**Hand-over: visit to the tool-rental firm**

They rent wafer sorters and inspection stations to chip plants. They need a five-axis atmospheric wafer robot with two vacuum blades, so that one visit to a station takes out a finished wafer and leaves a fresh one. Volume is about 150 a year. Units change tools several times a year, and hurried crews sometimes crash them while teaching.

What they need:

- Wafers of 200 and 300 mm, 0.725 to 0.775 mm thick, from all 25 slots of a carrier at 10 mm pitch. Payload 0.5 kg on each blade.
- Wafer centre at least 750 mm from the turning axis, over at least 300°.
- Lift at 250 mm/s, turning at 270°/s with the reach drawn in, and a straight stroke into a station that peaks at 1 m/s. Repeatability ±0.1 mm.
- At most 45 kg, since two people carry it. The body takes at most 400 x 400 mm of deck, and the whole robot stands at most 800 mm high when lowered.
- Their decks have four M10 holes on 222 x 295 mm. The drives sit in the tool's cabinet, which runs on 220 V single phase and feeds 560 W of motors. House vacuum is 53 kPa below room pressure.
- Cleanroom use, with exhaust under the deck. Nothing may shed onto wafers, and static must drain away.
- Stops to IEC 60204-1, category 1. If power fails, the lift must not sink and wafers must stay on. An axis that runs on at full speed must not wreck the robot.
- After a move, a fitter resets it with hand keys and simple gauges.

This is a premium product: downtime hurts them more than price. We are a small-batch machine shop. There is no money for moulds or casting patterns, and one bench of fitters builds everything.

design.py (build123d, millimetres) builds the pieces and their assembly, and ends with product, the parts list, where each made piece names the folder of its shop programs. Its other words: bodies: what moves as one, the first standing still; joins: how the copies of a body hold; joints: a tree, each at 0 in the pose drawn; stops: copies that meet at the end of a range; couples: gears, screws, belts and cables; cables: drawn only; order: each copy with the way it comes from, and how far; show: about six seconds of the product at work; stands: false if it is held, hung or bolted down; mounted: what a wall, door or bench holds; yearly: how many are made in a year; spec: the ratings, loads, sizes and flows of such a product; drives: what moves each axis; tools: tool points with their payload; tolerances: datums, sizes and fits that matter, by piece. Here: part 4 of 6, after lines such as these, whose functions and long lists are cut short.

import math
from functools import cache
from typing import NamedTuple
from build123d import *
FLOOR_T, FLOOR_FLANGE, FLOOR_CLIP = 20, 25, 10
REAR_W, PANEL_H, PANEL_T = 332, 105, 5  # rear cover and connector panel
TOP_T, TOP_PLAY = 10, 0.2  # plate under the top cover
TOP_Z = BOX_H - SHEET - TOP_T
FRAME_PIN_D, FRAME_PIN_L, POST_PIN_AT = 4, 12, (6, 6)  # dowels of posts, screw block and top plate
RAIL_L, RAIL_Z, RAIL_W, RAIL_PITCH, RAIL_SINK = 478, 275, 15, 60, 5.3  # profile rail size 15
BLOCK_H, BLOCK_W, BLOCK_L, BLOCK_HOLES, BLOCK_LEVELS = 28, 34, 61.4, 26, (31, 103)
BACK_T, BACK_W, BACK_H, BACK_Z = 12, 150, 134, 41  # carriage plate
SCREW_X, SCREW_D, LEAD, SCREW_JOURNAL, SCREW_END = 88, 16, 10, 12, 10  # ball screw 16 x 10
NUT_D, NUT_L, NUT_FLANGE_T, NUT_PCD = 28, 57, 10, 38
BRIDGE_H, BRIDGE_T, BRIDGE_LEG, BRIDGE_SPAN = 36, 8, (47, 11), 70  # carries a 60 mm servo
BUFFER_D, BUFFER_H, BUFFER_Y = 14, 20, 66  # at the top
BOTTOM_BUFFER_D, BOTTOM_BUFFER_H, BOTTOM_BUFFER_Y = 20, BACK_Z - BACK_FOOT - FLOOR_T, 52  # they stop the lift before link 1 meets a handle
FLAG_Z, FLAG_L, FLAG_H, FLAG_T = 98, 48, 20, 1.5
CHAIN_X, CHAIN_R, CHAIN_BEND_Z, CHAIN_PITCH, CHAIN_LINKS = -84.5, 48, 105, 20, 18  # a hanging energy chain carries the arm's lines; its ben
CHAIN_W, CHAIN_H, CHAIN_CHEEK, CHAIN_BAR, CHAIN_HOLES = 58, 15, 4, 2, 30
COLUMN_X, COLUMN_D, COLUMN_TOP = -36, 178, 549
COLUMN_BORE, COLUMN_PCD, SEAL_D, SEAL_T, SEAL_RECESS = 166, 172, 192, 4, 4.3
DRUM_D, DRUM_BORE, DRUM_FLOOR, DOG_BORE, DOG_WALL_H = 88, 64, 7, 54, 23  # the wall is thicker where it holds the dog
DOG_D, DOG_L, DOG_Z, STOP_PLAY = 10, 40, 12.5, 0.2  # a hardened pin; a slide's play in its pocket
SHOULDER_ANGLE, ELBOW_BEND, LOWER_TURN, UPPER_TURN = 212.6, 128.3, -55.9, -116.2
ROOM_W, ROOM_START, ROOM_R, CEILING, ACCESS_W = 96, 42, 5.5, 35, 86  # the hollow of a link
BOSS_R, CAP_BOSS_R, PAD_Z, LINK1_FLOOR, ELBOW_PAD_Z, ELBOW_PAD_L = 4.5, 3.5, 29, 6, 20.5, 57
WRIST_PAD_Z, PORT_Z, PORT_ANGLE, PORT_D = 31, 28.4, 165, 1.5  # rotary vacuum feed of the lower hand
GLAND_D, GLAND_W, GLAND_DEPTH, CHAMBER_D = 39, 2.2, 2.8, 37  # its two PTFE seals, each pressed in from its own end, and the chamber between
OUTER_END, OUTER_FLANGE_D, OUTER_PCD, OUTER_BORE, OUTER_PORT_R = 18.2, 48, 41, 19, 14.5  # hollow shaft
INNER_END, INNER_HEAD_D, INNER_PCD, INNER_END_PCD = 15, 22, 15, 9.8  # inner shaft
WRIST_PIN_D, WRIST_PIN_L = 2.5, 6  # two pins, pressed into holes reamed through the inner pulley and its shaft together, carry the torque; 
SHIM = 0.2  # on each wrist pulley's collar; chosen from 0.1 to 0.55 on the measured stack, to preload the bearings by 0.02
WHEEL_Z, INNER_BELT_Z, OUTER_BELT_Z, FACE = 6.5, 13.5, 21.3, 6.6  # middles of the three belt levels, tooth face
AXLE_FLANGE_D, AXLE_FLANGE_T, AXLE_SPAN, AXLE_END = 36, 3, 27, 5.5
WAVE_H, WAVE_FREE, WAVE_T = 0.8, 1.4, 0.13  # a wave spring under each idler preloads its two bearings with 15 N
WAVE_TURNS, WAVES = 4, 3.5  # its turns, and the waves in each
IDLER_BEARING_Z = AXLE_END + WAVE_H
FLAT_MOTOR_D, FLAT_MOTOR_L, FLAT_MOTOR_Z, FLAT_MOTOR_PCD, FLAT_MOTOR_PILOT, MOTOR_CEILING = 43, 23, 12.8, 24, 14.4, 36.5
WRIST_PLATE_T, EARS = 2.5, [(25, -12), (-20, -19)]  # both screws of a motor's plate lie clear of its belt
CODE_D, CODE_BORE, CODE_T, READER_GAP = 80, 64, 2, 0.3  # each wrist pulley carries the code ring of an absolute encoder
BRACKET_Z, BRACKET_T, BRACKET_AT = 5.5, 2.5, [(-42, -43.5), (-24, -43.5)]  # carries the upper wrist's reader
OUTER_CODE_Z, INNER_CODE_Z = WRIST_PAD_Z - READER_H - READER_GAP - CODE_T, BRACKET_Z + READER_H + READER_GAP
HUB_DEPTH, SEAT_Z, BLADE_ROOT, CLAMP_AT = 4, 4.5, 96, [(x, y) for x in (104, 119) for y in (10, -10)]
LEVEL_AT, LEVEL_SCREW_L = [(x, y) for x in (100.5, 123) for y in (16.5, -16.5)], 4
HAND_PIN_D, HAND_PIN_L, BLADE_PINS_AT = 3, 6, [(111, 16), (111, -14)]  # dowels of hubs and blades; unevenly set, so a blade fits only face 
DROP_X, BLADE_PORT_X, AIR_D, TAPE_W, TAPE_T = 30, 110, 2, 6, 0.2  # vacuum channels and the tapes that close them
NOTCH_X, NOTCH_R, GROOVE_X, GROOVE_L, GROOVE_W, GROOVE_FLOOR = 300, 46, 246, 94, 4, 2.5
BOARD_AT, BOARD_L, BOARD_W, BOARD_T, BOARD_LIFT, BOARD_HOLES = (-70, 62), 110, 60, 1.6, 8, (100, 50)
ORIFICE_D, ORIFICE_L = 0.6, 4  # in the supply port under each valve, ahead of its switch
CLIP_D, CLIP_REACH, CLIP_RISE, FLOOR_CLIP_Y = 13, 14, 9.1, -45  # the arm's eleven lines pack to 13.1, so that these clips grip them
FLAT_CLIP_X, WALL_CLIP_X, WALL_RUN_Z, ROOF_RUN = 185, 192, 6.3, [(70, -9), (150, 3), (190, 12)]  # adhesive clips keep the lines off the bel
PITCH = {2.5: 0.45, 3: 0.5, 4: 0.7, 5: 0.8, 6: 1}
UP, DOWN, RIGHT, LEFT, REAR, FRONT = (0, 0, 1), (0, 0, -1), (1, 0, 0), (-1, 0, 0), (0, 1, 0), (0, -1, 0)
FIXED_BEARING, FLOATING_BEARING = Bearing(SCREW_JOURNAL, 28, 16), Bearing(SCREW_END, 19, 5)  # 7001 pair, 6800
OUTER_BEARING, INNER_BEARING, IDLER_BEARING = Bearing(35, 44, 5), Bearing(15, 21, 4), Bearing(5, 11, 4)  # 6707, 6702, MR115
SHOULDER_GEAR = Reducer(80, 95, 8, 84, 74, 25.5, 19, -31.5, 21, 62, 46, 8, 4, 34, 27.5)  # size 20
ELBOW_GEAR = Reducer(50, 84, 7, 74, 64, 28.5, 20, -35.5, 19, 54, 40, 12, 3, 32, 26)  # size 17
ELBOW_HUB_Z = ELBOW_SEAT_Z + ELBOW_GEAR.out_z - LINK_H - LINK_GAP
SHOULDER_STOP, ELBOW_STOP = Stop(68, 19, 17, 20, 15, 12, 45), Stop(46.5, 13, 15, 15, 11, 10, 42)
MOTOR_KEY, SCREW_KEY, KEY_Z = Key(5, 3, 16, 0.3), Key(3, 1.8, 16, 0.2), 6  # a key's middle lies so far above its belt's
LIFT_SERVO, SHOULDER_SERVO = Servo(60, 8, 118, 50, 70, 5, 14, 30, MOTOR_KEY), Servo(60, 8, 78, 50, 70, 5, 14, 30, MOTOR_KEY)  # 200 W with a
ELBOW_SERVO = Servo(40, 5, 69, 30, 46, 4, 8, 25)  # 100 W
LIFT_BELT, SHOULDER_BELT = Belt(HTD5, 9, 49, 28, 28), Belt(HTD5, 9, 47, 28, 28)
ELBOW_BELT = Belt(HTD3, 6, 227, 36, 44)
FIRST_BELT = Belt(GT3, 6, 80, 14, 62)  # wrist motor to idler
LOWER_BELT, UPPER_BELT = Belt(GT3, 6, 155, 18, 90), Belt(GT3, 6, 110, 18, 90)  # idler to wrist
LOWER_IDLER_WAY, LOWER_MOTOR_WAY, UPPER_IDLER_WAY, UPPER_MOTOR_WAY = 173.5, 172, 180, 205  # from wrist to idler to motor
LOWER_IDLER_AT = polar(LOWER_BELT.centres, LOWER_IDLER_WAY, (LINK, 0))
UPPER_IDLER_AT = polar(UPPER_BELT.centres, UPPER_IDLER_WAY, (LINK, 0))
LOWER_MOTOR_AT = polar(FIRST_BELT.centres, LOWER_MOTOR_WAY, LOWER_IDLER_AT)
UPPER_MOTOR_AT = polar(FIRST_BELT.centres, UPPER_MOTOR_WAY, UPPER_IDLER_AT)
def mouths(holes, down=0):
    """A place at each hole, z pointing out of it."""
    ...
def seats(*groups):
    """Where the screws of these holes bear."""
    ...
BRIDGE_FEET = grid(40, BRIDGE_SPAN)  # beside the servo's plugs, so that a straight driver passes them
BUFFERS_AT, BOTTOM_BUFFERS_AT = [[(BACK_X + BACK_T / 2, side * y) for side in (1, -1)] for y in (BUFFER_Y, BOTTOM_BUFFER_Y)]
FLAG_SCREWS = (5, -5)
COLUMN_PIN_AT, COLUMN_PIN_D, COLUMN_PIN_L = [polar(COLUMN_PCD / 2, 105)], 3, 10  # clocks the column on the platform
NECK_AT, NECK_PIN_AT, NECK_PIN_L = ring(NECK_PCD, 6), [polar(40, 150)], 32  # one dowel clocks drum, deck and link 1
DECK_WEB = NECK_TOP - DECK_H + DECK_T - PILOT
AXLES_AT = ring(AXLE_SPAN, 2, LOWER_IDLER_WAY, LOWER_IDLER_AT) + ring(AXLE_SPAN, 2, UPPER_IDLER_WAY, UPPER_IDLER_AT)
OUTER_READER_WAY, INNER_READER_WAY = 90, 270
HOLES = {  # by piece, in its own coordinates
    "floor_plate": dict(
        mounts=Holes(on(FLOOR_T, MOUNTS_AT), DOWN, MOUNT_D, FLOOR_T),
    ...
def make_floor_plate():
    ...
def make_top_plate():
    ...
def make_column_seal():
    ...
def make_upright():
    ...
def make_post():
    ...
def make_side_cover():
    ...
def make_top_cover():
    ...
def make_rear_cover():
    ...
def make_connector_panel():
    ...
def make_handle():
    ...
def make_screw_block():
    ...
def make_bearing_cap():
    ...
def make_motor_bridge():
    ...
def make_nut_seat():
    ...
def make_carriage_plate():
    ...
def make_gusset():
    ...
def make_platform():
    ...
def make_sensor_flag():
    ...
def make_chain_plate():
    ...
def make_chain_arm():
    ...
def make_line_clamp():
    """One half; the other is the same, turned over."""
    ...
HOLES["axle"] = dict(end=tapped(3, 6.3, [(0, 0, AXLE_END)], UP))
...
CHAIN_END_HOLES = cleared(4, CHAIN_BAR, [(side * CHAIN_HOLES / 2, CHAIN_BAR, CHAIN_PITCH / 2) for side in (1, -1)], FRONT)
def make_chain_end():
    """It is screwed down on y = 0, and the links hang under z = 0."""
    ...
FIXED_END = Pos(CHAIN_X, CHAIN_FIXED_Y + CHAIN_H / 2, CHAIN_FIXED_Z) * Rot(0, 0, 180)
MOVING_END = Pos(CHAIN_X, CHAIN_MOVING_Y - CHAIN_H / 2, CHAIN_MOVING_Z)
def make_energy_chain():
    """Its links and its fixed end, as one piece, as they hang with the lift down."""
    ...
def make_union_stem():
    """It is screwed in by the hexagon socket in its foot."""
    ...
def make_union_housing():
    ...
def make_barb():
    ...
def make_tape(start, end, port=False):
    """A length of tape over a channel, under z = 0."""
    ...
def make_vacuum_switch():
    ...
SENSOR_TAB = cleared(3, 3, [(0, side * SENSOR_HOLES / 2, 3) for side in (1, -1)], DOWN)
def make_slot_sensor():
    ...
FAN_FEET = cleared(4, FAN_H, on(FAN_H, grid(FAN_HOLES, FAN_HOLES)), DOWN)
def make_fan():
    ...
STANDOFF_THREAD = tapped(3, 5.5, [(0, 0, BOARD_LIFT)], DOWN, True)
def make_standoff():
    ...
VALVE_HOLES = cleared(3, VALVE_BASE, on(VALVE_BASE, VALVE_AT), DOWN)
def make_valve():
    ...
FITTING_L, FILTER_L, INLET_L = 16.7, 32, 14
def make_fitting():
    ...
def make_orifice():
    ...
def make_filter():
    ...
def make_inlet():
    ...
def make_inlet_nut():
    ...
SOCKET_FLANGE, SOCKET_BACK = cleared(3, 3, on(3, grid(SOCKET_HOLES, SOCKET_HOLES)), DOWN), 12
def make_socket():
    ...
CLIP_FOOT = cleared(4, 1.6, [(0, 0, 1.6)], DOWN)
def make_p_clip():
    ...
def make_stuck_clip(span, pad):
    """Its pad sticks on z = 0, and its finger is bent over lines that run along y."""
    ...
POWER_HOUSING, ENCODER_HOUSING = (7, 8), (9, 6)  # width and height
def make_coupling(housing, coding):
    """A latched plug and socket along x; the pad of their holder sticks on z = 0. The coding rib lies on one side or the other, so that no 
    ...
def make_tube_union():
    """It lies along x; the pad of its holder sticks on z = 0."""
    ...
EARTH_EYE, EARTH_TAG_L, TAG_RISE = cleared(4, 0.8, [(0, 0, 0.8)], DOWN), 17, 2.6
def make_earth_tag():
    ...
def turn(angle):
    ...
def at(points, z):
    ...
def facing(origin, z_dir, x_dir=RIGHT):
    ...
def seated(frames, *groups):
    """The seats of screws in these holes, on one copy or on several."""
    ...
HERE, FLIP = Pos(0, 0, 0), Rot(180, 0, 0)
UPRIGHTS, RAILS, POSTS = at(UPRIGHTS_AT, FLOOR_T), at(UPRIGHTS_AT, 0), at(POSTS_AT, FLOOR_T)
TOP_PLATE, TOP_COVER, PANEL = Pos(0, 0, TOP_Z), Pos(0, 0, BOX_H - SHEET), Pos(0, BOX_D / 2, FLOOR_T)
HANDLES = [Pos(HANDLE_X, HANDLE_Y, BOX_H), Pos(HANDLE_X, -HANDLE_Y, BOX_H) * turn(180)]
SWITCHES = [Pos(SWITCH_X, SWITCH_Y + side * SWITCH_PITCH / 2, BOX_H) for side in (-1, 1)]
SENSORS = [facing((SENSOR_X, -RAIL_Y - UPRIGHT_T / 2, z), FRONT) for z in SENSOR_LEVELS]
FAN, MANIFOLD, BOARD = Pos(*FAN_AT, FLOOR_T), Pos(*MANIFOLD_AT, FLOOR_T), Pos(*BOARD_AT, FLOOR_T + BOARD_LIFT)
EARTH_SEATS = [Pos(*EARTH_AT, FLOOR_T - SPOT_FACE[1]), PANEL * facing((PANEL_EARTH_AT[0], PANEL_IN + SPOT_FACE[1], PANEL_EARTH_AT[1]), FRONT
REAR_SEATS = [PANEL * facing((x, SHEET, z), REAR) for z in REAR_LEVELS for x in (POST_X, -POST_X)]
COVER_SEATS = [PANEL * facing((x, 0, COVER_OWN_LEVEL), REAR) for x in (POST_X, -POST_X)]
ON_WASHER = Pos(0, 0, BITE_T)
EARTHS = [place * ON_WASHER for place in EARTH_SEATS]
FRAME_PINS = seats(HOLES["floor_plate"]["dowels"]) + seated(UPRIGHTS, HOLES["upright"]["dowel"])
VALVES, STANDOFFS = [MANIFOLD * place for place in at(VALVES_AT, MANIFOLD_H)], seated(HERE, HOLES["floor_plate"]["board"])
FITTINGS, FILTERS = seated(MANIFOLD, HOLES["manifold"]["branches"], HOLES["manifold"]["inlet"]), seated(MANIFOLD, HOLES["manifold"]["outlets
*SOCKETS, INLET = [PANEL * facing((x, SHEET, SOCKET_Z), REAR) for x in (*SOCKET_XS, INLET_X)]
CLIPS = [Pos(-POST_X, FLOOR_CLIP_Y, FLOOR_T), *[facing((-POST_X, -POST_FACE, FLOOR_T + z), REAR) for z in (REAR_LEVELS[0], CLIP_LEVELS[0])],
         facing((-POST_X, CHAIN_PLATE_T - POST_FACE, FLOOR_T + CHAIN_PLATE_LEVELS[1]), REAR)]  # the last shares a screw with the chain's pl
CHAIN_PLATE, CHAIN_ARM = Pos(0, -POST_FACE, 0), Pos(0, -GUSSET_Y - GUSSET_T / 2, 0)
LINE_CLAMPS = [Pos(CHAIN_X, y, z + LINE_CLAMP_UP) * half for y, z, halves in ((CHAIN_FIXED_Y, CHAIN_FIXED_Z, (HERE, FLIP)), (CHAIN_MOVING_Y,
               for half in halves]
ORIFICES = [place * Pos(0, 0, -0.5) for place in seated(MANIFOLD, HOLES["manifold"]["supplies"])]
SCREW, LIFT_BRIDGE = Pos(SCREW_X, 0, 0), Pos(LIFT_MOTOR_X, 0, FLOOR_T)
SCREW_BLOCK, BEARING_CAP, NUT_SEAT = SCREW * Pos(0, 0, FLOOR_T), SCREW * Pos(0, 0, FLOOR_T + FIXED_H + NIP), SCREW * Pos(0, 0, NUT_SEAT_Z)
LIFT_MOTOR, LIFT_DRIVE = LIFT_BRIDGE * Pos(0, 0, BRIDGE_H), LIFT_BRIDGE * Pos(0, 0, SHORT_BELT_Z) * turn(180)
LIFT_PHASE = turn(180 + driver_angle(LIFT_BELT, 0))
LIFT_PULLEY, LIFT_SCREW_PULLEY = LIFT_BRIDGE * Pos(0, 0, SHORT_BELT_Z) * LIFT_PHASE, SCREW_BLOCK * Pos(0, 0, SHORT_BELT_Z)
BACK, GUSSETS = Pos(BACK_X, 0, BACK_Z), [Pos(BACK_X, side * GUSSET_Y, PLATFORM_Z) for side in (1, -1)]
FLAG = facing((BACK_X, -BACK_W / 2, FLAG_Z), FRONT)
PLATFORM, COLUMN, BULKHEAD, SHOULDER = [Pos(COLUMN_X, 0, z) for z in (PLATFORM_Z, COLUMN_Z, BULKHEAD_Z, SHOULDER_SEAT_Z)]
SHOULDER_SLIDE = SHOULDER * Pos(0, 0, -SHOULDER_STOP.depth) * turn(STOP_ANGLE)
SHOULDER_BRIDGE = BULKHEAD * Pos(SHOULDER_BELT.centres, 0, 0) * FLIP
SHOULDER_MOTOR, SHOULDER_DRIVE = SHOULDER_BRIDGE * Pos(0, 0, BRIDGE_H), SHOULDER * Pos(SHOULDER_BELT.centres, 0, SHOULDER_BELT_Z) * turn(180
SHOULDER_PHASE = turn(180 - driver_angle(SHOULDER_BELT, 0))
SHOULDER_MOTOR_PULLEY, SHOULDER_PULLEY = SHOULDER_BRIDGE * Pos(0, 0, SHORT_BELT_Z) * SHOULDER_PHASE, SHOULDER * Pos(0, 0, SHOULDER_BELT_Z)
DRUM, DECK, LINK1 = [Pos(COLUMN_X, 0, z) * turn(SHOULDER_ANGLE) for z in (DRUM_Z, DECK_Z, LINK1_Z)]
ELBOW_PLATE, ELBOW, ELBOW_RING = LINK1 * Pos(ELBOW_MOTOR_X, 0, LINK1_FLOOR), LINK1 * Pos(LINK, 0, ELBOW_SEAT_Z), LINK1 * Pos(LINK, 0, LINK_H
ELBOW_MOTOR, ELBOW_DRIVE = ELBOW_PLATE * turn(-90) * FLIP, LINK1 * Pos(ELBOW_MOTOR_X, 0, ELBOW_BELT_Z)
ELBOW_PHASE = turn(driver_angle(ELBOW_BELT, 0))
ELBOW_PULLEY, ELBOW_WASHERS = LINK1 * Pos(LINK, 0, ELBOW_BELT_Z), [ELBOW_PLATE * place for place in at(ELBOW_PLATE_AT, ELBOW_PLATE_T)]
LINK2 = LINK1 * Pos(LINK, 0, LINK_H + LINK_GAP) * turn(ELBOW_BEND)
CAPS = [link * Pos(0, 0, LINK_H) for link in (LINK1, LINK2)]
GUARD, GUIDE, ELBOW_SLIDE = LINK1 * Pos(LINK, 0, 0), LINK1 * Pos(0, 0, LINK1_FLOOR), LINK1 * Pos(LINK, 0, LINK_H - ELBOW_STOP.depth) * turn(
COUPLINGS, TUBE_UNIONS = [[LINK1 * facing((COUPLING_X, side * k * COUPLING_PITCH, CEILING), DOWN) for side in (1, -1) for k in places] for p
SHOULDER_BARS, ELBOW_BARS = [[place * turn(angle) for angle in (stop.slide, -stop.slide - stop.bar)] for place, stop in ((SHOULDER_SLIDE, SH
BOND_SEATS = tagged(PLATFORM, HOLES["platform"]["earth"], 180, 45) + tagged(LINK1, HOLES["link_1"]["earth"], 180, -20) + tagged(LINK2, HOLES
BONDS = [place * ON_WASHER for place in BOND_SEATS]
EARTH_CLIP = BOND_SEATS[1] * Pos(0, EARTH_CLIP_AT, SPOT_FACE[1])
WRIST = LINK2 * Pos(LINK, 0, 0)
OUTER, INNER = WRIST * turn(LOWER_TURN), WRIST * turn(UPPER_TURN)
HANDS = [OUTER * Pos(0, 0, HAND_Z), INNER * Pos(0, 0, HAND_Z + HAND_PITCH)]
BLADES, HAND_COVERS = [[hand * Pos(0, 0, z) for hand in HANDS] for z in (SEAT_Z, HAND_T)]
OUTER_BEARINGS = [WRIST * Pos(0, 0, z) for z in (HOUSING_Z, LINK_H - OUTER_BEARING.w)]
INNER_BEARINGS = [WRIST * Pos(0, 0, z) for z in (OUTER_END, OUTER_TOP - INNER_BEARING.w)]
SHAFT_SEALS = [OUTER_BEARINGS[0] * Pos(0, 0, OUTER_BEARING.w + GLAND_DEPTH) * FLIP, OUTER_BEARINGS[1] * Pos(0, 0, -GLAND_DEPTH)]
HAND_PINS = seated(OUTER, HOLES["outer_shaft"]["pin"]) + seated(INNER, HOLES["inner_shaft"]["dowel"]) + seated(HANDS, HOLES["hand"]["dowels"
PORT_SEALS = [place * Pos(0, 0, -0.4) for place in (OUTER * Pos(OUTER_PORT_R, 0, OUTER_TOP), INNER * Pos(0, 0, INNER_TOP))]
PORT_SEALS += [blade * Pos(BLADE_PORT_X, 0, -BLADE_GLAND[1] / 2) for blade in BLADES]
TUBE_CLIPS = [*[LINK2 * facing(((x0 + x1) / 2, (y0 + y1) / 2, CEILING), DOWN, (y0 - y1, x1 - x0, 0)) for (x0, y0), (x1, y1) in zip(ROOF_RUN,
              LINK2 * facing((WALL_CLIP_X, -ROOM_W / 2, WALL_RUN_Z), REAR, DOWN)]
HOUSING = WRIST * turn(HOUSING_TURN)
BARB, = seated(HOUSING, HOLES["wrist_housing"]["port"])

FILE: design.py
READERS = [WRIST * Pos(0, 0, WRIST_PAD_Z) * turn(OUTER_READER_WAY) * FLIP, WRIST * Pos(0, 0, BRACKET_Z) * turn(INNER_READER_WAY)]
WRIST_PINS = [place * Pos(0, 0, -WRIST_PIN_L) for place in seated(INNER, HOLES["inner_pulley"]["pins"])]


class Train(NamedTuple):
    """The drive of one wrist in link 2: where its pieces stand, and how the teeth of its belts lie."""
    plate: Location
    case: Location
    rotor: Location
    pinion: Location
    first_belt: Location
    first_phase: float
    axle: Location
    idler: Location
    bearings: list
    last_belt: Location
    last_phase: float


def train(motor_at, motor_way, idler_at, idler_way, belt, belt_z, hand_turn, plate_turn, leads_way):
    last_phase = hand_turn - idler_way - 180
    idler_angle = idler_way + 180 + driver_angle(belt, last_phase)
    first_phase = idler_angle - motor_way - 180
    rotor = turn(motor_way + 180 + driver_angle(FIRST_BELT, first_phase))
    motor, axle = LINK2 * Pos(*motor_at), LINK2 * Pos(*idler_at)
    face, wheel = motor * Pos(0, 0, FLAT_MOTOR_Z), motor * Pos(0, 0, WHEEL_Z)
    return Train(face * Pos(0, 0, -WRIST_PLATE_T) * turn(plate_turn), face * turn(leads_way), face * rotor, wheel * rotor, wheel * turn(motor_way + 180), first_phase,
                 axle * turn(idler_way), axle * turn(idler_angle), [axle * Pos(0, 0, z) for z in (IDLER_BEARING_Z, belt_z + FACE / 2 - IDLER_BEARING.w)],
                 axle * Pos(0, 0, belt_z) * turn(idler_way + 180), last_phase)


LOWER = train(LOWER_MOTOR_AT, LOWER_MOTOR_WAY, LOWER_IDLER_AT, LOWER_IDLER_WAY, LOWER_BELT, OUTER_BELT_Z, LOWER_TURN, 180, 295)
UPPER = train(UPPER_MOTOR_AT, UPPER_MOTOR_WAY, UPPER_IDLER_AT, UPPER_IDLER_WAY, UPPER_BELT, INNER_BELT_Z, UPPER_TURN, 0, 175)
AXLES, WRIST_PLATES = [LOWER.axle, UPPER.axle], [LOWER.plate, UPPER.plate]

FASTENERS = {  # standard, thread, length and seats
    "Foot screw": ("ISO4762", 6, 25, seated(HERE, HOLES["floor_plate"]["feet"])),
    "Top plate screw": ("ISO4762", 6, 16, seated(TOP_PLATE, HOLES["top_plate"]["screws"])),
    "Handle screw": ("ISO4762", 5, 20, seated(TOP_PLATE, HOLES["top_plate"]["handles"])),
    "Top cover screw": ("ISO10642", 3, 8, seated(TOP_COVER, HOLES["top_cover"]["screws"])),
    "Side cover screw": ("ISO7380", 4, 12, [place * ON_WASHER for place in COVER_SEATS]),
    "Rear screw": ("ISO7380", 4, 12, [place * ON_WASHER for place in REAR_SEATS]),
    "Panel screw": ("ISO7380", 4, 12, seated(PANEL, HOLES["connector_panel"]["screws"])),
    "Rail screw": ("ISO4762", 4, 16, seated(RAILS, RAIL_HOLES)),
    "Sensor screw": ("ISO4762", 3, 8, seated(SENSORS, SENSOR_TAB)),
    "Fan screw": ("ISO4762", 4, 35, seated(FAN, FAN_FEET)),
    "Board screw": ("ISO4762", 3, 6, [place * Pos(0, 0, BOARD_LIFT + BOARD_T) for place in STANDOFFS]),
    "Manifold screw": ("ISO4762", 4, 25, seated(MANIFOLD, HOLES["manifold"]["feet"])),
    "Valve screw": ("ISO4762", 3, 16, seated(VALVES, VALVE_HOLES)),
    "Socket screw": ("ISO4762", 3, 8, seated(SOCKETS, SOCKET_FLANGE)),
    "Earth screw": ("ISO4762", 4, 8, seated(EARTHS, EARTH_EYE)),
    "Bond screw": ("ISO4762", 4, 8, seated(BONDS, EARTH_EYE)),
    "Clip screw": ("ISO7380", 4, 10, seated(CLIPS[:3], CLIP_FOOT)),
    "Chain plate screw": ("ISO7380", 4, 20, seated(CHAIN_PLATE, HOLES["chain_plate"]["post"])[:1] + seated(CLIPS[3], CLIP_FOOT)),
    "Chain arm screw": ("ISO4762", 5, 16, seated(CHAIN_ARM, HOLES["chain_arm"]["gusset"])),
    "Fixed end screw": ("ISO7380", 4, 6, seated(FIXED_END, CHAIN_END_HOLES)),
    "Moving end screw": ("ISO7380", 4, 10, seated(MOVING_END, CHAIN_END_HOLES)),
    "Fixed clamp screw": ("ISO7380", 4, 20, seated(LINE_CLAMPS[1], HOLES["line_clamp"]["screws"])),
    "Moving clamp screw": ("ISO7380", 4, 25, seated(LINE_CLAMPS[3], HOLES["line_clamp"]["screws"])),
    "Bearing cap screw": ("ISO4762", 4, 12, seated(BEARING_CAP, HOLES["bearing_cap"]["screws"])),
    "Bridge screw": ("ISO4762", 5, 45, [bridge * place for bridge in (LIFT_BRIDGE, SHOULDER_BRIDGE) for place in at(BRIDGE_FEET, BRIDGE_H)]),
    "Motor screw": ("ISO4762", 5, 16, seated([LIFT_MOTOR, SHOULDER_MOTOR], servo_holes(LIFT_SERVO))),
    "Set screw": ("ISO4026", 4, SET_SCREW_L, [LIFT_SCREW_PULLEY * SCREW_PULLEY.set_screw, LIFT_PULLEY * MOTOR_PULLEY.set_screw,
                                              SHOULDER_MOTOR_PULLEY * MOTOR_PULLEY.set_screw, ELBOW_DRIVE * ELBOW_PHASE * ELBOW_MOTOR_PULLEY.set_screw]),
    "Ball nut screw": ("ISO4762", 5, 20, seated(NUT_SEAT, NUT_HOLES)),
    "Nut seat screw": ("ISO4762", 4, 20, seated(BACK, HOLES["carriage_plate"]["seat"])),
    "Block screw": ("ISO4762", 4, 16, seated(BACK, HOLES["carriage_plate"]["blocks"])),
    "Gusset screw": ("ISO4762", 6, 20, seated(BACK, HOLES["carriage_plate"]["gussets"])),
    "Platform screw": ("ISO4762", 6, 20, seated(PLATFORM, HOLES["platform"]["gussets"], HOLES["platform"]["back"])),
    "Flag screw": ("ISO4762", 3, 8, [FLAG * Pos(BACK_T / 2, y, FLAG_T) for y in FLAG_SCREWS]),
    "Column screw": ("ISO4762", 3, 16, seated(PLATFORM, HOLES["platform"]["column"])),
    "Bulkhead screw": ("ISO4762", 4, 20, seated(COLUMN, HOLES["column"]["flange"])),
    "Shoulder reducer screw": ("ISO4762", 3, 16, seated(SHOULDER, reducer_holes(SHOULDER_GEAR))),
    "Shoulder pulley screw": ("ISO4762", 3, 12, seated(SHOULDER_PULLEY, HOLES["shoulder_pulley"]["screws"])),
    "Drum screw": ("ISO4762", 4, 12, seated(DRUM, HOLES["drum"]["hub"])),
    "Deck screw": ("ISO10642", 3, 16, seated(DECK, HOLES["deck"]["skirt"])),
    "Link screw": ("ISO4762", 5, 40, seated(LINK1, HOLES["link_1"]["neck"])),
    "Elbow motor screw": ("ISO4762", 4, 10, seated(ELBOW_MOTOR, servo_holes(ELBOW_SERVO))),
    "Elbow plate screw": ("ISO7380", 4, 10, [place * Pos(0, 0, 0.8) for place in ELBOW_WASHERS]),
    "Elbow reducer screw": ("ISO4762", 3, 25, seated(ELBOW, reducer_holes(ELBOW_GEAR))),
    "Elbow pulley screw": ("ISO10642", 3, 6, seated(ELBOW_PULLEY, HOLES["elbow_pulley"]["screws"])),
    "Guard screw": ("ISO7380", 3, 10, seated(GUARD, HOLES["pulley_guard"]["screws"])),
    "Guide screw": ("ISO7380", 3, 8, seated(GUIDE, HOLES["line_guide"]["screws"])),
    "Elbow hub screw": ("ISO10642", 3, 8, seated(LINK2, HOLES["link_2"]["hub"])),
    "Lid screw": ("ISO10642", 3, 8, seated(LINK1, HOLES["lid_1"]["screws"]) + seated(LINK2, HOLES["lid_2"]["screws"])),
    "Cap screw": ("ISO10642", 3, 8, seated(CAPS, HOLES["cap"]["screws"])),
    "Wrist motor screw": ("ISO10642", 3, 6, seated(WRIST_PLATES, HOLES["wrist_motor_plate"]["motor"])),
    "Wrist plate screw": ("ISO7380", 3, 8, [plate * place * FLIP for plate in WRIST_PLATES for place in at(EARS, 0)]),
    "Axle screw": ("ISO7380", 3, 8, [LINK2 * place * FLIP for place in at(AXLES_AT, PAD_Z - AXLE_FLANGE_T)]),
    "Idler screw": ("ISO7380", 3, 6, [axle * Pos(0, 0, AXLE_END - 0.5) * FLIP for axle in AXLES]),
    "Housing screw": ("ISO10642", 3, 8, seated(HOUSING, HOLES["wrist_housing"]["screws"])),
    "Lower reader screw": ("ISO4762", 2.5, 6, seated(READERS[0], READER_HOLES)),
    "Upper reader screw": ("ISO4762", 2.5, 5, seated(READERS[1], READER_HOLES)),
    "Bracket screw": ("ISO10642", 3, 8, seated(WRIST, HOLES["reader_bracket"]["screws"])),
    "Outer pulley screw": ("ISO10642", 3, 8, seated(OUTER, HOLES["outer_pulley"]["screws"])),
    "Inner pulley screw": ("ISO4762", 2.5, 8, seated(INNER, HOLES["inner_pulley"]["screws"])),
    "Lower hub screw": ("ISO4762", 3, 10, seated(HANDS[0], HOLES["lower_hand"]["hub"])),
    "Upper hub screw": ("ISO4762", 3, 10, seated(HANDS[1], HOLES["upper_hand"]["hub"])),
    "Hand cover screw": ("ISO10642", 3, 12, seated(HAND_COVERS, HOLES["hand_cover"]["screws"])),
    "Clamp screw": ("ISO10642", 3, 12, seated(HANDS, HOLES["hand"]["clamp"])),
    "Levelling screw": ("ISO4026", 4, LEVEL_SCREW_L, [hand * place for hand in HANDS for place in mouths(HOLES["hand"]["level"], SEAT_Z - LEVEL_SCREW_L)]),
}
STAINLESS_SCREWS = ("Top cover screw", "Side cover screw", "Rear screw", "Panel screw", "Socket screw", "Earth screw", "Lid screw", "Cap screw", "Housing screw",
                    "Bond screw", "Deck screw", "Hand cover screw", "Clamp screw", "Levelling screw")  # the rest are alloy steel: socket caps 12.9, the others 10.9
LOCKED_SCREWS = ("Set screw", "Shoulder pulley screw", "Drum screw", "Elbow motor screw", "Elbow plate screw", "Elbow pulley screw", "Elbow hub screw", "Guard screw",
                 "Wrist motor screw", "Wrist plate screw", "Axle screw", "Idler screw", "Outer pulley screw", "Inner pulley screw", "Guide screw",
                 "Lower reader screw", "Upper reader screw", "Bracket screw", "Levelling screw")  # short ones in the drives, set with a low-outgassing thread lock


def titled(name):
    return f"{name}, thread lock" if name in LOCKED_SCREWS else name


def fasteners(name):
    standard, m, length, places = FASTENERS[name]
    return [place * make_screw(standard, m, length) for place in places]


if __name__ == "__main__":
    upright, post, handle, bridge, gusset, cap = make_upright(), make_post(), make_handle(), make_motor_bridge(), make_gusset(), make_cap()
    wrist_plate, blade, clamp, line_clamp = make_wrist_motor_plate(), make_blade(), make_blade_clamp(), make_line_clamp()
    motor_pulley, pinion = make_bought_pulley(MOTOR_PULLEY), make_bought_pulley(PINION)
    assembly = Compound(children=[
        HERE * make_floor_plate(),  # Floor plate-1
        *[place * upright for place in UPRIGHTS],  # Upright
        *[place * Pos(0, 0, -10) * make_dowel(6, 20) for place in seats(HOLES["floor_plate"]["pins"])],  # Upright dowel
        *[place * Pos(0, 0, -FRAME_PIN_L / 2) * make_dowel(FRAME_PIN_D, FRAME_PIN_L) for place in FRAME_PINS],  # Frame dowel
        *[place * post for place in POSTS],  # Post
        TOP_PLATE * make_top_plate(),  # Top plate-1
        Pos(COLUMN_X, 0, TOP_Z + TOP_T - SEAL_RECESS) * make_column_seal(),  # Column seal-1
        Pos(0, 0, FLOOR_T) * make_side_cover(),  # Side cover-1
        TOP_COVER * make_top_cover(),  # Top cover-1
        PANEL * make_rear_cover(),  # Rear cover-1
        PANEL * make_connector_panel(),  # Connector panel-1
        *[place * handle for place in HANDLES],  # Handle
        *[place * make_vacuum_switch() for place in SWITCHES],  # Vacuum switch
        *[place * make_slot_sensor() for place in SENSORS],  # Slot sensor
        FAN * make_fan(),  # Fan-1
        *[place * make_standoff() for place in STANDOFFS],  # Standoff
        BOARD * make_junction_board(),  # Junction board-1
        MANIFOLD * make_manifold(),  # Manifold-1
        *[place * make_valve() for place in VALVES],  # Valve
        *[place * make_orifice() for place in ORIFICES],  # Orifice
        *[place * make_fitting() for place in FITTINGS],  # Push-in fitting
        *[place * make_filter() for place in FILTERS],  # Filter
        SOCKETS[0] * make_socket(),  # Power socket-1
        SOCKETS[1] * make_socket(),  # Encoder socket-1
        SOCKETS[2] * make_socket(),  # Signal socket-1
        INLET * make_inlet(),  # Vacuum inlet-1
        INLET * Pos(0, 0, -PANEL_T - 6) * make_inlet_nut(),  # Inlet nut-1
        *[place * make_earth_tag() for place in EARTHS + BONDS],  # Earth tag
        *[place * make_serrated_washer() for place in EARTH_SEATS + COVER_SEATS + REAR_SEATS + BOND_SEATS],  # Serrated washer
        *[place * make_p_clip() for place in CLIPS],  # P-clip
        CHAIN_PLATE * make_chain_plate(),  # Chain plate-1
        CHAIN_ARM * make_chain_arm(),  # Chain arm-1
        HERE * make_energy_chain(),  # Energy chain-1
        MOVING_END * make_chain_end(),  # Chain end-1
        *[place * line_clamp for place in LINE_CLAMPS],  # Line clamp
        *[place * make_rail() for place in RAILS],  # Rail
        *[place * Pos(0, 0, BACK_Z + z) * make_rail_block() for place in RAILS for z in BLOCK_LEVELS],  # Rail block
        *[place * make_buffer(BUFFER_D, BUFFER_H) for place in seated(TOP_PLATE, HOLES["top_plate"]["buffers"])],  # Buffer
        *[place * make_buffer(BOTTOM_BUFFER_D, BOTTOM_BUFFER_H) for place in at(BOTTOM_BUFFERS_AT, FLOOR_T)],  # Bottom buffer
        SCREW_BLOCK * make_screw_block(),  # Screw block-1
        BEARING_CAP * make_bearing_cap(),  # Bearing cap-1
        SCREW * Pos(0, 0, FIXED_Z) * make_inner_ring(FIXED_BEARING),  # Fixed bearing inner ring-1
        SCREW * Pos(0, 0, FIXED_Z) * make_outer_ring(FIXED_BEARING),  # Fixed bearing outer ring-1
        SCREW * Pos(0, 0, FLOATING_Z) * make_inner_ring(FLOATING_BEARING),  # Floating bearing inner ring-1
        SCREW * Pos(0, 0, FLOATING_Z) * make_outer_ring(FLOATING_BEARING),  # Floating bearing outer ring-1
        SCREW * make_ball_screw(),  # Ball screw-1
        NUT_SEAT * make_ball_nut(),  # Ball nut-1
        SCREW * Pos(0, 0, FIXED_Z - LOCK_NUT_T) * make_lock_nut(),  # Lock nut-1
        SCREW * Pos(0, 0, CIRCLIP_Z) * make_circlip(),  # Circlip-1
        LIFT_SCREW_PULLEY * make_bought_pulley(SCREW_PULLEY),  # Screw pulley-1
        LIFT_SCREW_PULLEY * SCREW_PULLEY.key_seat * make_key(SCREW_KEY),  # Screw key-1
        *[place * bridge for place in (LIFT_BRIDGE, SHOULDER_BRIDGE)],  # Motor bridge
        LIFT_MOTOR * make_servo_case(LIFT_SERVO),  # Lift motor case-1
        LIFT_MOTOR * LIFT_PHASE * make_servo_rotor(LIFT_SERVO),  # Lift motor rotor-1
        *[place * motor_pulley for place in (LIFT_PULLEY, SHOULDER_MOTOR_PULLEY)],  # Motor pulley
        *[place * MOTOR_PULLEY.key_seat * make_key(MOTOR_KEY) for place in (LIFT_PULLEY, SHOULDER_MOTOR_PULLEY)],  # Motor key
        LIFT_DRIVE * make_belt(LIFT_BELT),  # Lift belt-1
        NUT_SEAT * make_nut_seat(),  # Nut seat-1
        BACK * make_carriage_plate(),  # Carriage plate-1
        *[place * gusset for place in GUSSETS],  # Gusset
        FLAG * make_sensor_flag(),  # Sensor flag-1
        PLATFORM * make_platform(),  # Platform-1
        COLUMN * make_column(),  # Column-1
        BULKHEAD * make_bulkhead(),  # Bulkhead-1
        seated(PLATFORM, HOLES["platform"]["pin"])[0] * Pos(0, 0, -COLUMN_PIN_L / 2) * make_dowel(COLUMN_PIN_D, COLUMN_PIN_L),  # Column dowel-1
        seated(BULKHEAD, HOLES["bulkhead"]["dowel"])[0] * Pos(0, 0, -FRAME_PIN_L / 2) * make_dowel(FRAME_PIN_D, FRAME_PIN_L),  # Bulkhead dowel-1
        SHOULDER_SLIDE * make_shoulder_slide(),  # Shoulder slide-1
        *[place * make_stop_bar(SHOULDER_STOP) for place in SHOULDER_BARS],  # Shoulder buffer
        SHOULDER * make_reducer_housing(SHOULDER_GEAR),  # Shoulder reducer housing-1
        SHOULDER * make_reducer_input(SHOULDER_GEAR),  # Shoulder reducer input-1
        SHOULDER * turn(SHOULDER_ANGLE) * make_reducer_output(SHOULDER_GEAR),  # Shoulder reducer output-1
        SHOULDER_PULLEY * make_shoulder_pulley(),  # Shoulder pulley-1
        SHOULDER_MOTOR * make_servo_case(SHOULDER_SERVO),  # Shoulder motor case-1
        SHOULDER_MOTOR * SHOULDER_PHASE * make_servo_rotor(SHOULDER_SERVO),  # Shoulder motor rotor-1
        SHOULDER_DRIVE * make_belt(SHOULDER_BELT),  # Shoulder belt-1
        DRUM * make_drum(),  # Drum-1
        DRUM * facing((DOG_BORE / 2 + 1, 0, DOG_Z), RIGHT, UP) * make_hardened_pin(DOG_D, DOG_L),  # Dog-1
        DRUM * make_shoulder_liner(),  # Shoulder liner-1
        DECK * make_deck(),  # Deck-1
        DECK * make_deck_skirt(),  # Deck skirt-1
        LINK1 * Pos(*NECK_PIN_AT[0], -(NECK_PIN_L + DECK_WEB) / 2) * make_dowel(4, NECK_PIN_L),  # Link dowel-1
        LINK1 * make_link_1(),  # Link 1-1

        LINK1 * make_lid_1(),  # Lid 1-1
        LINK1 * facing((FLAT_CLIP_X, 0, CEILING), DOWN, REAR) * make_stuck_clip(21.5, 12),  # Flat clip-1
        COUPLINGS[0] * make_coupling(POWER_HOUSING, 1),  # Lower power coupling-1
        COUPLINGS[1] * make_coupling(ENCODER_HOUSING, 1),  # Lower encoder coupling-1
        COUPLINGS[2] * make_coupling(POWER_HOUSING, -1),  # Upper power coupling-1
        COUPLINGS[3] * make_coupling(ENCODER_HOUSING, -1),  # Upper encoder coupling-1
        *[place * make_tube_union() for place in TUBE_UNIONS],  # Tube union
        *[place * cap for place in CAPS],  # Cap
        ELBOW_PLATE * make_elbow_motor_plate(),  # Elbow motor plate-1
        *[place * tube(4.3, 9, 0, 0.8) for place in ELBOW_WASHERS],  # Elbow plate washer
        ELBOW_MOTOR * make_servo_case(ELBOW_SERVO),  # Elbow motor case-1
        ELBOW_PLATE * ELBOW_PHASE * FLIP * make_servo_rotor(ELBOW_SERVO),  # Elbow motor rotor-1
        ELBOW_DRIVE * ELBOW_PHASE * make_bought_pulley(ELBOW_MOTOR_PULLEY),  # Elbow motor pulley-1
        ELBOW_DRIVE * make_belt(ELBOW_BELT),  # Elbow belt-1
        ELBOW_PULLEY * make_elbow_pulley(),  # Elbow pulley-1
        GUARD * make_pulley_guard(),  # Pulley guard-1
        GUIDE * make_line_guide(),  # Line guide-1
        ELBOW_RING * make_elbow_ring(),  # Elbow ring-1
        ELBOW_SLIDE * make_elbow_slide(),  # Elbow slide-1
        *[place * make_stop_bar(ELBOW_STOP) for place in ELBOW_BARS],  # Elbow buffer
        ELBOW * make_reducer_housing(ELBOW_GEAR),  # Elbow reducer housing-1
        ELBOW * make_reducer_input(ELBOW_GEAR),  # Elbow reducer input-1
        ELBOW * turn(ELBOW_BEND) * make_reducer_output(ELBOW_GEAR),  # Elbow reducer output-1
        LINK2 * Pos(0, 0, ELBOW_HUB_Z) * make_elbow_liner(),  # Elbow liner-1
        LINK2 * make_link_2(),  # Link 2-1
        LINK2 * make_lid_2(),  # Lid 2-1
        *[place * make_stuck_clip(5.4, 5.5) for place in [*TUBE_CLIPS, EARTH_CLIP]],  # Tube clip
        *[place * wrist_plate for place in WRIST_PLATES],  # Wrist motor plate
        *[drive.case * make_flat_motor_case() for drive in (LOWER, UPPER)],  # Wrist motor case
        *[drive.rotor * make_flat_motor_rotor() for drive in (LOWER, UPPER)],  # Wrist motor rotor
        *[drive.pinion * pinion for drive in (LOWER, UPPER)],  # Pinion
        LOWER.first_belt * make_belt(FIRST_BELT, LOWER.first_phase),  # Lower motor belt-1
        UPPER.first_belt * make_belt(FIRST_BELT, UPPER.first_phase),  # Upper motor belt-1
        LOWER.axle * make_lower_axle(),  # Lower axle-1
        UPPER.axle * make_upper_axle(),  # Upper axle-1
        LOWER.idler * make_lower_idler(),  # Lower idler-1
        UPPER.idler * make_upper_idler(),  # Upper idler-1
        *[place * make_inner_ring(IDLER_BEARING) for place in LOWER.bearings + UPPER.bearings],  # Idler bearing inner ring
        *[place * make_outer_ring(IDLER_BEARING) for place in LOWER.bearings + UPPER.bearings],  # Idler bearing outer ring
        *[place * Pos(0, 0, AXLE_END - 0.5) * tube(3.2, 7, 0, 0.5) for place in AXLES],  # Idler washer
        *[place * Pos(0, 0, AXLE_END) * make_wave_spring() for place in AXLES],  # Idler spring
        LOWER.last_belt * make_belt(LOWER_BELT, LOWER.last_phase),  # Lower wrist belt-1
        UPPER.last_belt * make_belt(UPPER_BELT, UPPER.last_phase),  # Upper wrist belt-1
        HOUSING * make_wrist_housing(),  # Wrist housing-1
        BARB * make_barb(),  # Barb-1
        *[place * make_inner_ring(OUTER_BEARING) for place in OUTER_BEARINGS],  # Lower wrist bearing inner ring
        *[place * make_outer_ring(OUTER_BEARING) for place in OUTER_BEARINGS],  # Lower wrist bearing outer ring
        *[place * make_inner_ring(INNER_BEARING) for place in INNER_BEARINGS],  # Upper wrist bearing inner ring
        *[place * make_outer_ring(INNER_BEARING) for place in INNER_BEARINGS],  # Upper wrist bearing outer ring
        OUTER * make_outer_shaft(),  # Outer shaft-1
        *[place * make_shaft_seal() for place in SHAFT_SEALS],  # Shaft seal
        OUTER * make_outer_pulley(),  # Outer pulley-1
        OUTER_BEARINGS[0] * Pos(0, 0, -SHIM) * make_shim(OUTER_BEARING),  # Outer shim-1
        INNER * make_inner_shaft(),  # Inner shaft-1
        INNER * make_inner_pulley(),  # Inner pulley-1
        INNER_BEARINGS[0] * Pos(0, 0, -SHIM) * make_shim(INNER_BEARING),  # Inner shim-1
        *[place * make_hardened_pin(WRIST_PIN_D, WRIST_PIN_L) for place in WRIST_PINS],  # Wrist pin
        *[place * tube(CODE_BORE, CODE_D, 0, CODE_T) for place in (OUTER * Pos(0, 0, OUTER_CODE_Z), INNER * Pos(0, 0, INNER_CODE_Z))],  # Code ring
        *[place * make_reader() for place in READERS],  # Encoder reader
        WRIST * make_reader_bracket(),  # Reader bracket-1
        INNER * make_union_stem(),  # Union stem-1
        WRIST * make_union_housing(),  # Union housing-1
        *[place * make_o_ring(4) for place in PORT_SEALS],  # Port seal
        *[place * Pos(0, 0, -HAND_PIN_L / 2) * make_dowel(HAND_PIN_D, HAND_PIN_L) for place in HAND_PINS],  # Hand dowel
        HANDS[0] * make_lower_hand(),  # Lower hand-1
        HANDS[1] * make_upper_hand(),  # Upper hand-1
        HAND_COVERS[0] * make_lower_hand_cover(),  # Lower hand cover-1
        HAND_COVERS[1] * make_upper_hand_cover(),  # Upper hand cover-1
        *[place * blade for place in BLADES],  # Blade
        *[place * clamp for place in HANDS],  # Blade clamp
        HAND_COVERS[0] * Pos(0, 0, TAPE_T) * make_tape(OUTER_PORT_R, DROP_X),  # Lower hub tape-1
        HAND_COVERS[1] * Pos(0, 0, TAPE_T) * make_tape(0, DROP_X),  # Upper hub tape-1
        *[place * make_tape(DROP_X, BLADE_PORT_X) for place in HANDS],  # Hand tape
        *[place * Pos(0, 0, TAPE_T) * make_tape(BLADE_PORT_X, GROOVE_X, port=True) for place in BLADES],  # Blade tape
        *fasteners("Foot screw"),  # Foot screw
        *fasteners("Top plate screw"),  # Top plate screw
        *fasteners("Handle screw"),  # Handle screw
        *fasteners("Top cover screw"),  # Top cover screw
        *fasteners("Side cover screw"),  # Side cover screw
        *fasteners("Rear screw"),  # Rear screw
        *fasteners("Panel screw"),  # Panel screw
        *fasteners("Rail screw"),  # Rail screw
        *fasteners("Sensor screw"),  # Sensor screw
        *fasteners("Fan screw"),  # Fan screw
        *fasteners("Board screw"),  # Board screw
        *fasteners("Manifold screw"),  # Manifold screw
        *fasteners("Valve screw"),  # Valve screw
        *fasteners("Socket screw"),  # Socket screw
        *fasteners("Earth screw"),  # Earth screw
        *fasteners("Bond screw"),  # Bond screw
        *fasteners("Clip screw"),  # Clip screw
        *fasteners("Chain plate screw"),  # Chain plate screw
        *fasteners("Chain arm screw"),  # Chain arm screw
        *fasteners("Fixed end screw"),  # Fixed end screw
        *fasteners("Moving end screw"),  # Moving end screw
        *fasteners("Fixed clamp screw"),  # Fixed clamp screw
        *fasteners("Moving clamp screw"),  # Moving clamp screw
        *fasteners("Bearing cap screw"),  # Bearing cap screw
        *fasteners("Bridge screw"),  # Bridge screw
        *fasteners("Motor screw"),  # Motor screw
        *fasteners("Set screw"),  # Set screw, thread lock
        *fasteners("Ball nut screw"),  # Ball nut screw
        *fasteners("Nut seat screw"),  # Nut seat screw
        *fasteners("Block screw"),  # Block screw
        *fasteners("Gusset screw"),  # Gusset screw
        *fasteners("Platform screw"),  # Platform screw
        *fasteners("Flag screw"),  # Flag screw
        *fasteners("Column screw"),  # Column screw
        *fasteners("Bulkhead screw"),  # Bulkhead screw
        *fasteners("Shoulder reducer screw"),  # Shoulder reducer screw
        *fasteners("Shoulder pulley screw"),  # Shoulder pulley screw, thread lock
        *fasteners("Drum screw"),  # Drum screw, thread lock
        *fasteners("Deck screw"),  # Deck screw
        *fasteners("Link screw"),  # Link screw
        *fasteners("Elbow motor screw"),  # Elbow motor screw, thread lock
        *fasteners("Elbow plate screw"),  # Elbow plate screw, thread lock
        *fasteners("Elbow reducer screw"),  # Elbow reducer screw
        *fasteners("Elbow pulley screw"),  # Elbow pulley screw, thread lock
        *fasteners("Guard screw"),  # Guard screw, thread lock
        *fasteners("Guide screw"),  # Guide screw, thread lock
        *fasteners("Elbow hub screw"),  # Elbow hub screw, thread lock
        *fasteners("Lid screw"),  # Lid screw
        *fasteners("Cap screw"),  # Cap screw
        *fasteners("Wrist motor screw"),  # Wrist motor screw, thread lock
        *fasteners("Wrist plate screw"),  # Wrist plate screw, thread lock
        *fasteners("Axle screw"),  # Axle screw, thread lock
        *fasteners("Idler screw"),  # Idler screw, thread lock
        *fasteners("Housing screw"),  # Housing screw
        *fasteners("Lower reader screw"),  # Lower reader screw, thread lock
        *fasteners("Upper reader screw"),  # Upper reader screw, thread lock
        *fasteners("Bracket screw"),  # Bracket screw, thread lock
        *fasteners("Outer pulley screw"),  # Outer pulley screw, thread lock
        *fasteners("Inner pulley screw"),  # Inner pulley screw, thread lock
        *fasteners("Lower hub screw"),  # Lower hub screw
        *fasteners("Upper hub screw"),  # Upper hub screw
        *fasteners("Hand cover screw"),  # Hand cover screw
        *fasteners("Clamp screw"),  # Clamp screw
        *fasteners("Levelling screw"),  # Levelling screw, thread lock
    ])


# ---- Pieces

ALUMINIUM, STAINLESS, SHEET_ALUMINIUM, SHEET_STEEL = "aluminium 6061-T6", "stainless steel 303", "aluminium 5052-H32", "stainless steel 304"


def made(material, finish, *names):
    return {name: {"folder": name.lower().replace(" ", "_"), "material": material, "finish": finish} for name in names}


def bought(title, material, finish, grams, *threads):
    return {"bought": title, "material": material, "finish": finish, "grams": grams, **({"threads": sum(threads, [])} if threads else {})}


def female(holes):
    return [{"male": False, "d": holes.d, "pitch": PITCH[holes.d], "from": list(p), "to": list(Vector(p) + Vector(holes.way) * holes.depth)} for p in holes.at]


def thread(male, d, pitch, start, end):
    return [{"male": male, "d": d, "pitch": pitch, "from": [0, 0, start], "to": [0, 0, end]}]


def servo_pieces(name, title, case_grams, rotor_grams, *threads):
    return {f"{name} motor case": bought(title, "aluminium", "black paint", case_grams, *threads), f"{name} motor rotor": bought(title, "alloy steel", "steel", rotor_grams)}


def reducer_pieces(name, gear, size, torque, grams):
    title = f"strain wave reducer size {size} with hollow input and crossed roller output, {gear.ratio} to 1, {torque} N m, bore {gear.bore}"
    return {f"{name} reducer housing": bought(title, "alloy steel", "grey steel", grams[0]),
            f"{name} reducer output": bought(title, "alloy steel", "steel", grams[1], female(output_threads(gear))),
            f"{name} reducer input": bought(title, "alloy steel", "steel", grams[2], female(input_threads(gear)))}


def bearing_pieces(name, kind, bearing, grams, grease="cleanroom grease"):
    title = f"{kind}, {bearing.bore} x {bearing.d} x {bearing.w}, {grease}"
    return {f"{name} bearing {part} ring": bought(title, "bearing steel", "steel", round(share * grams, 1)) for part, share in (("inner", 0.35), ("outer", 0.65))}


def pin_piece(d, length):
    return bought(f"hardened dowel pin {d} m6 x {length}, steel, ISO 8734", "hardened steel, 60 HRC", "ground steel", round(7.85e-3 * math.pi / 4 * d * d * length, 2))


def key_piece(key):
    return bought(f"parallel key DIN6885 A {key.w} x {key.w} x {key.length}, steel C45", "steel C45", "steel", round(7.85e-3 * key.w ** 2 * (key.length - 0.21 * key.w), 1))


def buffer_piece(d, h, grams):
    return bought(f"urethane buffer {d} x {h}, 90 Shore A, stud M5", "rubber", "#c9a34a rubber", grams, thread(True, 5, PITCH[5], 0, -8))


def bar_piece(stop):
    title = f"urethane bar {stop.bar_w} x {stop.bar_h}, 95 Shore A, cut to {stop.bar_l}"
    return bought(title, "rubber", "#c9a34a rubber", round(1.15e-3 * stop.bar_w * stop.bar_h * stop.bar_l, 1))


def coupling_piece(kind, coding):
    return bought(f"in-line plug and socket, latched, {kind}, coding {coding}, with self-adhesive holder", "PA6", "black plastic", 3)


def shim_piece(bearing, grams):
    return bought(f"shim ring {bearing.bore} x {round(bearing.land)} x {SHIM} for a bearing's inner ring", "stainless steel", "steel", grams)


def belt_piece(belt, grams):
    title = f"timing belt {belt.form.name}, round-tooth {belt.form.pitch} mm, {belt.width} wide, endless, {belt.teeth * belt.form.pitch} long, {belt.teeth} teeth"
    return {**bought(title, "rubber", "black rubber", grams), "flexible": True}


def pulley_piece(size, grams):
    title = f"timing pulley {size.belt.form.name}, {size.belt.driver} teeth, {size.belt.width} mm belt, bore {round(size.bore)}{' with keyway' * bool(size.key)}"
    return bought(title, "aluminium", "aluminium", grams, *([female(size.thread)] if size.hub_d else []))


RAIL_SET = f"profile rail and carriage 15, standard, {RAIL_L} long, 11.4 kN"
SCREW_SET = "ball screw and nut 16 x 10, thread 442 long, 10.8 kN"
UNION = "miniature rotary union M3, for vacuum, barb for 3 mm tube"
CHAIN = f"energy chain for cleanrooms, {CHAIN_W - 2 * CHAIN_CHEEK} x {CHAIN_H - 2 * CHAIN_BAR} inside, radius {CHAIN_R}, {CHAIN_LINKS} links of {CHAIN_PITCH}, with both ends"
RING_ENCODER = f"absolute magnetic ring encoder, ring {CODE_D} x {CODE_BORE} x {CODE_T} and reader, 19 bit, 5 V, 0.13 A"
ANODISED = "#d4d7dd anodised aluminium"
SPEED, ENCODER = "3000 rpm rated, 6000 rpm top", "battery-less multi-turn absolute encoder"
PIECES = {
    **made(ALUMINIUM, ANODISED, "Floor plate", "Top plate", "Upright", "Post", "Screw block", "Bearing cap", "Motor bridge", "Nut seat", "Carriage plate", "Gusset",
           "Platform", "Column", "Bulkhead", "Drum", "Deck", "Shoulder pulley", "Elbow pulley", "Elbow ring", "Link 1", "Link 2", "Lid 1", "Lid 2", "Cap",
           "Lower idler", "Upper idler", "Wrist housing", "Outer pulley", "Inner pulley", "Lower hand", "Upper hand", "Lower hand cover", "Upper hand cover",
           "Blade clamp", "Manifold", "Shoulder liner", "Elbow liner", "Deck skirt", "Chain arm"),
    **made(ALUMINIUM, ANODISED, "Blade"),  # a static-dissipative hard anodising, on which a wafer grips and the tape sticks
    **made(SHEET_ALUMINIUM, ANODISED, "Side cover", "Top cover", "Rear cover", "Connector panel"),
    **made(SHEET_STEEL, "stainless steel", "Handle", "Sensor flag", "Elbow motor plate", "Wrist motor plate", "Chain plate", "Reader bracket"),
    **made(STAINLESS, "stainless steel", "Outer shaft", "Inner shaft", "Lower axle", "Upper axle"),
    **made("alloy steel 42CrMo4", "nickel", "Shoulder slide", "Elbow slide"),
    **made("acetal (POM)", "white plastic", "Column seal", "Pulley guard"),
    **made("PA12", "white plastic", "Line clamp", "Line guide"),
    **made("FR4", "green", "Junction board"),
    **servo_pieces("Lift", f"AC servo motor 200 W, 200 V, 0.64 N m, {SPEED}, 60 flange, {ENCODER}, 24 V brake 1.3 N m", 1090, 260),
    **servo_pieces("Shoulder", f"AC servo motor 200 W, 200 V, 0.64 N m, {SPEED}, 60 flange, {ENCODER}", 640, 260),
    **servo_pieces("Elbow", f"AC servo motor 100 W, 200 V, 0.32 N m, {SPEED}, 40 flange, {ENCODER}", 345, 105),
    **servo_pieces("Wrist", f"flat brushless servo motor 30 W, 48 V, 0.095 N m, 3000 rpm, {FLAT_MOTOR_D} x {FLAT_MOTOR_L}, Hall sensors and built-in incremental encoder", 100, 25,
                   female(FLAT_MOTOR_THREADS)),
    "Code ring": bought(RING_ENCODER, "stainless steel", "dark grey steel", 20), "Encoder reader": bought(RING_ENCODER, "PBT plastic", "black plastic", 3),
    **reducer_pieces("Shoulder", SHOULDER_GEAR, 20, 34, (1000, 300, 100)),
    **reducer_pieces("Elbow", ELBOW_GEAR, 17, 16, (710, 200, 90)),
    **bearing_pieces("Fixed", "pair of angular contact ball bearings 7001 DF", FIXED_BEARING, 42),
    **bearing_pieces("Floating", "ball bearing 6800 ZZ", FLOATING_BEARING, 5.5),
    **bearing_pieces("Lower wrist", "thin section ball bearing 6707 ZZ", OUTER_BEARING, 15, "conductive cleanroom grease"),
    **bearing_pieces("Upper wrist", "thin section ball bearing 6702 ZZ", INNER_BEARING, 3.5, "conductive cleanroom grease"),
    **bearing_pieces("Idler", "ball bearing MR115 ZZ", IDLER_BEARING, 1.5),
    "Lift belt": belt_piece(LIFT_BELT, 8), "Shoulder belt": belt_piece(SHOULDER_BELT, 8), "Elbow belt": belt_piece(ELBOW_BELT, 9),
    "Lower motor belt": belt_piece(FIRST_BELT, 3), "Upper motor belt": belt_piece(FIRST_BELT, 3),
    "Lower wrist belt": belt_piece(LOWER_BELT, 6), "Upper wrist belt": belt_piece(UPPER_BELT, 5),
    "Motor pulley": pulley_piece(MOTOR_PULLEY, 57), "Screw pulley": pulley_piece(SCREW_PULLEY, 57),
    "Elbow motor pulley": pulley_piece(ELBOW_MOTOR_PULLEY, 27), "Pinion": pulley_piece(PINION, 1.8),
    "Motor key": key_piece(MOTOR_KEY), "Screw key": key_piece(SCREW_KEY),
    "Rail": bought(RAIL_SET, "bearing steel", "steel", 693),
    "Rail block": bought(RAIL_SET, "bearing steel", "steel", 180, female(BLOCK_THREADS)),
    "Ball screw": bought(SCREW_SET, "alloy steel", "steel", 730, thread(True, SCREW_D, LEAD, FIXED_Z + FIXED_BEARING.w, FLOATING_Z - 1),
                         thread(True, SCREW_JOURNAL, 1, FIXED_Z - LOCK_NUT_T - 3, FIXED_Z + 1)),
    "Ball nut": bought(SCREW_SET, "alloy steel", "steel", 241, thread(False, SCREW_D, LEAD, -NUT_FLANGE_T, NUT_L - NUT_FLANGE_T)),
    "Lock nut": bought("self-locking bearing nut M12 x 1", "steel", "blackened steel", 11, thread(False, SCREW_JOURNAL, 1, 0, LOCK_NUT_T)),
    "Circlip": {**bought("shaft circlip DIN 471 10 x 1, groove 9.6 x 1.1", "spring steel", "blackened steel", 0.4), "flexible": True},
    "Buffer": buffer_piece(BUFFER_D, BUFFER_H, 6), "Bottom buffer": buffer_piece(BOTTOM_BUFFER_D, BOTTOM_BUFFER_H, 8),
    "Shoulder buffer": bar_piece(SHOULDER_STOP), "Elbow buffer": bar_piece(ELBOW_STOP),
    "Dog": pin_piece(DOG_D, DOG_L), "Wrist pin": pin_piece(WRIST_PIN_D, WRIST_PIN_L),
    "Energy chain": bought(CHAIN, "PA6", "black plastic", 95), "Chain end": bought(CHAIN, "PA6", "black plastic", 5),
    "Column dowel": {"bought": f"ISO2338 {COLUMN_PIN_D}x{COLUMN_PIN_L}"}, "Bulkhead dowel": {"bought": f"ISO2338 {FRAME_PIN_D}x{FRAME_PIN_L}"},
    "Upright dowel": {"bought": "ISO2338 6x20"}, "Link dowel": {"bought": f"ISO2338 4x{NECK_PIN_L}"},
    "Frame dowel": {"bought": f"ISO2338 {FRAME_PIN_D}x{FRAME_PIN_L}"}, "Hand dowel": {"bought": f"ISO2338 {HAND_PIN_D}x{HAND_PIN_L}", "finish": "stainless steel"},
    "Serrated washer": bought("serrated lock washer DIN 6798 A 4.3", "stainless steel", "stainless steel", 0.14),
    "Idler washer": {"bought": "ISO7089 M3"}, "Elbow plate washer": {"bought": "ISO7089 M4"},
    "Idler spring": {**bought(f"crest-to-crest wave spring for a {IDLER_BEARING.bore} mm shaft, {WAVE_TURNS} turns of {WAVES} waves, 17-7 PH strip {WAVE_T} thick, "
                              f"{WAVE_FREE} free, 15 N at {WAVE_H}", "stainless spring steel", "steel", 0.07), "flexible": True},
    "Outer shim": shim_piece(OUTER_BEARING, 0.26), "Inner shim": shim_piece(INNER_BEARING, 0.08),
    "Shaft seal": {**bought(f"spring-loaded PTFE rotary lip seal {OUTER_BEARING.bore} x {GLAND_D} x {GLAND_W}, for vacuum, runs dry", "PTFE", "dark grey plastic", 0.9), "flexible": True},
    "Port seal": {"bought": "ORING 3x1", "material": "rubber FKM"},
    "Union stem": bought(UNION, "stainless steel", "steel", 2, thread(True, 3, PITCH[3], INNER_END, INNER_END + 4)),
    "Union housing": bought(UNION, "brass", "nickel", 6),
    "Barb": bought("barb fitting M3 for 3 mm tube, with gasket", "brass", "nickel", 0.6, thread(True, 3, PITCH[3], 0, -3)),
    **{name: bought(f"self-adhesive polyimide tape {TAPE_W} x {TAPE_T}, cut from the roll", "polyimide film", "#d98a2b plastic", grams)
       for name, grams in (("Lower hub tape", 0.04), ("Upper hub tape", 0.06), ("Hand tape", 0.15), ("Blade tape", 0.25))},
    "Vacuum switch": bought("digital vacuum switch with display, 0 to -101 kPa, 24 V, 25 mA, panel mount, 4 mm tube", "PBT plastic", "white plastic", 45),
    "Slot sensor": bought("slot photo sensor, 5 mm gap, 24 V, 15 mA, NPN", "PBT plastic", "black plastic", 4),
    "Fan": bought("brushless ball-bearing fan 80 x 80 x 25, 24 V, 2.4 W", "PBT plastic", "black plastic", 74),
    "Valve": bought("3/2 solenoid valve for vacuum, normally open, base mount with gasket, 24 V, 1.5 W", "aluminium", "grey plastic", 55),
    "Orifice": bought(f"orifice insert M3 x {ORIFICE_L}, bore {ORIFICE_D}, with dry thread sealant", "brass", "brass", 0.15, thread(True, 3, PITCH[3], 0, -ORIFICE_L)),
    "Filter": bought("in-line vacuum filter 5 micron, M5 to 4 mm tube", "polycarbonate", "clear", 7, thread(True, 5, PITCH[5], 0, -4)),
    "Push-in fitting": bought("push-in pneumatic fitting M5, 4 mm tube, straight, 10 bar", "brass", "nickel", 7.6, thread(True, 5, PITCH[5], 0, -4)),
    "Vacuum inlet": bought("push-in bulkhead union M12 x 1, 6 to 4 mm tube", "brass", "nickel", 20, thread(True, 12, 1, 0, -INLET_L)),
    "Inlet nut": {"bought": "ISO4035 M12x1"},
    "Power socket": bought("circular flange connector, shell 20, 19 pins and earth, 250 V, 7.5 A", "aluminium", "nickel", 45),
    "Encoder socket": bought("circular flange connector, shell 20, 41 pins, shielded, 60 V, 3 A", "aluminium", "nickel", 45),
    "Signal socket": bought("circular flange connector, shell 20, 12 pins, 60 V, 3 A", "aluminium", "nickel", 45),
    "Standoff": bought("hexagon board spacer M3 x 8 with stud", "brass", "nickel", 1.8, thread(True, 3, PITCH[3], 0, -6), female(STANDOFF_THREAD)),
    "P-clip": bought(f"P-clip {CLIP_D} mm, band 12 wide, rubber-lined steel", "steel", "zinc steel", 7),
    "Flat clip": bought("self-adhesive aluminium clip for a row of cables, 21 wide", "aluminium", "aluminium", 1),
    **{f"{wrist} {use} coupling": coupling_piece(kind, coding) for wrist, coding in (("Lower", "A"), ("Upper", "B"))
       for use, kind in (("power", "4 pins, 60 V, 5 A"), ("encoder", "14 pins and shield, 30 V, 1 A"))},
    "Tube union": bought("push-in reducing union, 4 to 3 mm tube, for vacuum, with self-adhesive holder", "PBT plastic", "white plastic", 2.5),
    "Tube clip": bought("self-adhesive aluminium clip for two lines, 5 wide", "aluminium", "aluminium", 0.4),
    "Earth tag": bought("uninsulated crimp ring tag M4, 1 to 2.5 mm2", "copper", "tin", 0.8),
    **{titled(name): {"bought": f"{standard} M{m}x{length}", "finish": "stainless steel" if name in STAINLESS_SCREWS else "blackened steel"}
       for name, (standard, m, length, _) in FASTENERS.items()},
}


# ---- Bodies, joints and drives


def first(*names):
    return [f"{name}-1" for name in names]


def copies(name, *numbers):
    return [f"{name}-{k}" for k in numbers]


def screws(*names, half=None):
    """Every copy of these screws, or the first (0) or the second (1) half of each."""
    counts = [len(FASTENERS[name][3]) for name in names]
    return [f"{titled(name)}-{k + 1}" for name, count in zip(names, counts) for k in range(count) if half in (None, 2 * k // count)]


def rings(name, k=1):
    return [f"{name} bearing inner ring-{k}", f"{name} bearing outer ring-{k}"]


def hand_set(k):
    return ([f"{name}-{k + 1}" for name in ("Blade", "Blade clamp", "Hand tape", "Blade tape")] + copies("Port seal", k + 1, k + 3)
            + copies("Hand dowel", k + 1, 2 * k + 3, 2 * k + 4) + screws("Hand cover screw", "Clamp screw", "Levelling screw", half=k) + [f"Code ring-{k + 1}"])


def bonds(*numbers):
    """Washer, tag and screw of the earth points on platform and links."""
    return [copy for k in numbers for copy in (f"Serrated washer-{k + 10}", f"Earth tag-{k + 2}", f"Bond screw-{k}")]


SET_SCREWS = screws("Set screw")
IN_LINE = first("Lower power coupling", "Lower encoder coupling", "Upper power coupling", "Upper encoder coupling") + copies("Tube union", 1, 2)
BODIES = {
    "frame": first("Floor plate"),
    "lift screw": first("Ball screw", "Fixed bearing inner ring", "Floating bearing inner ring", "Lock nut", "Circlip", "Screw pulley", "Screw key") + [SET_SCREWS[0]],
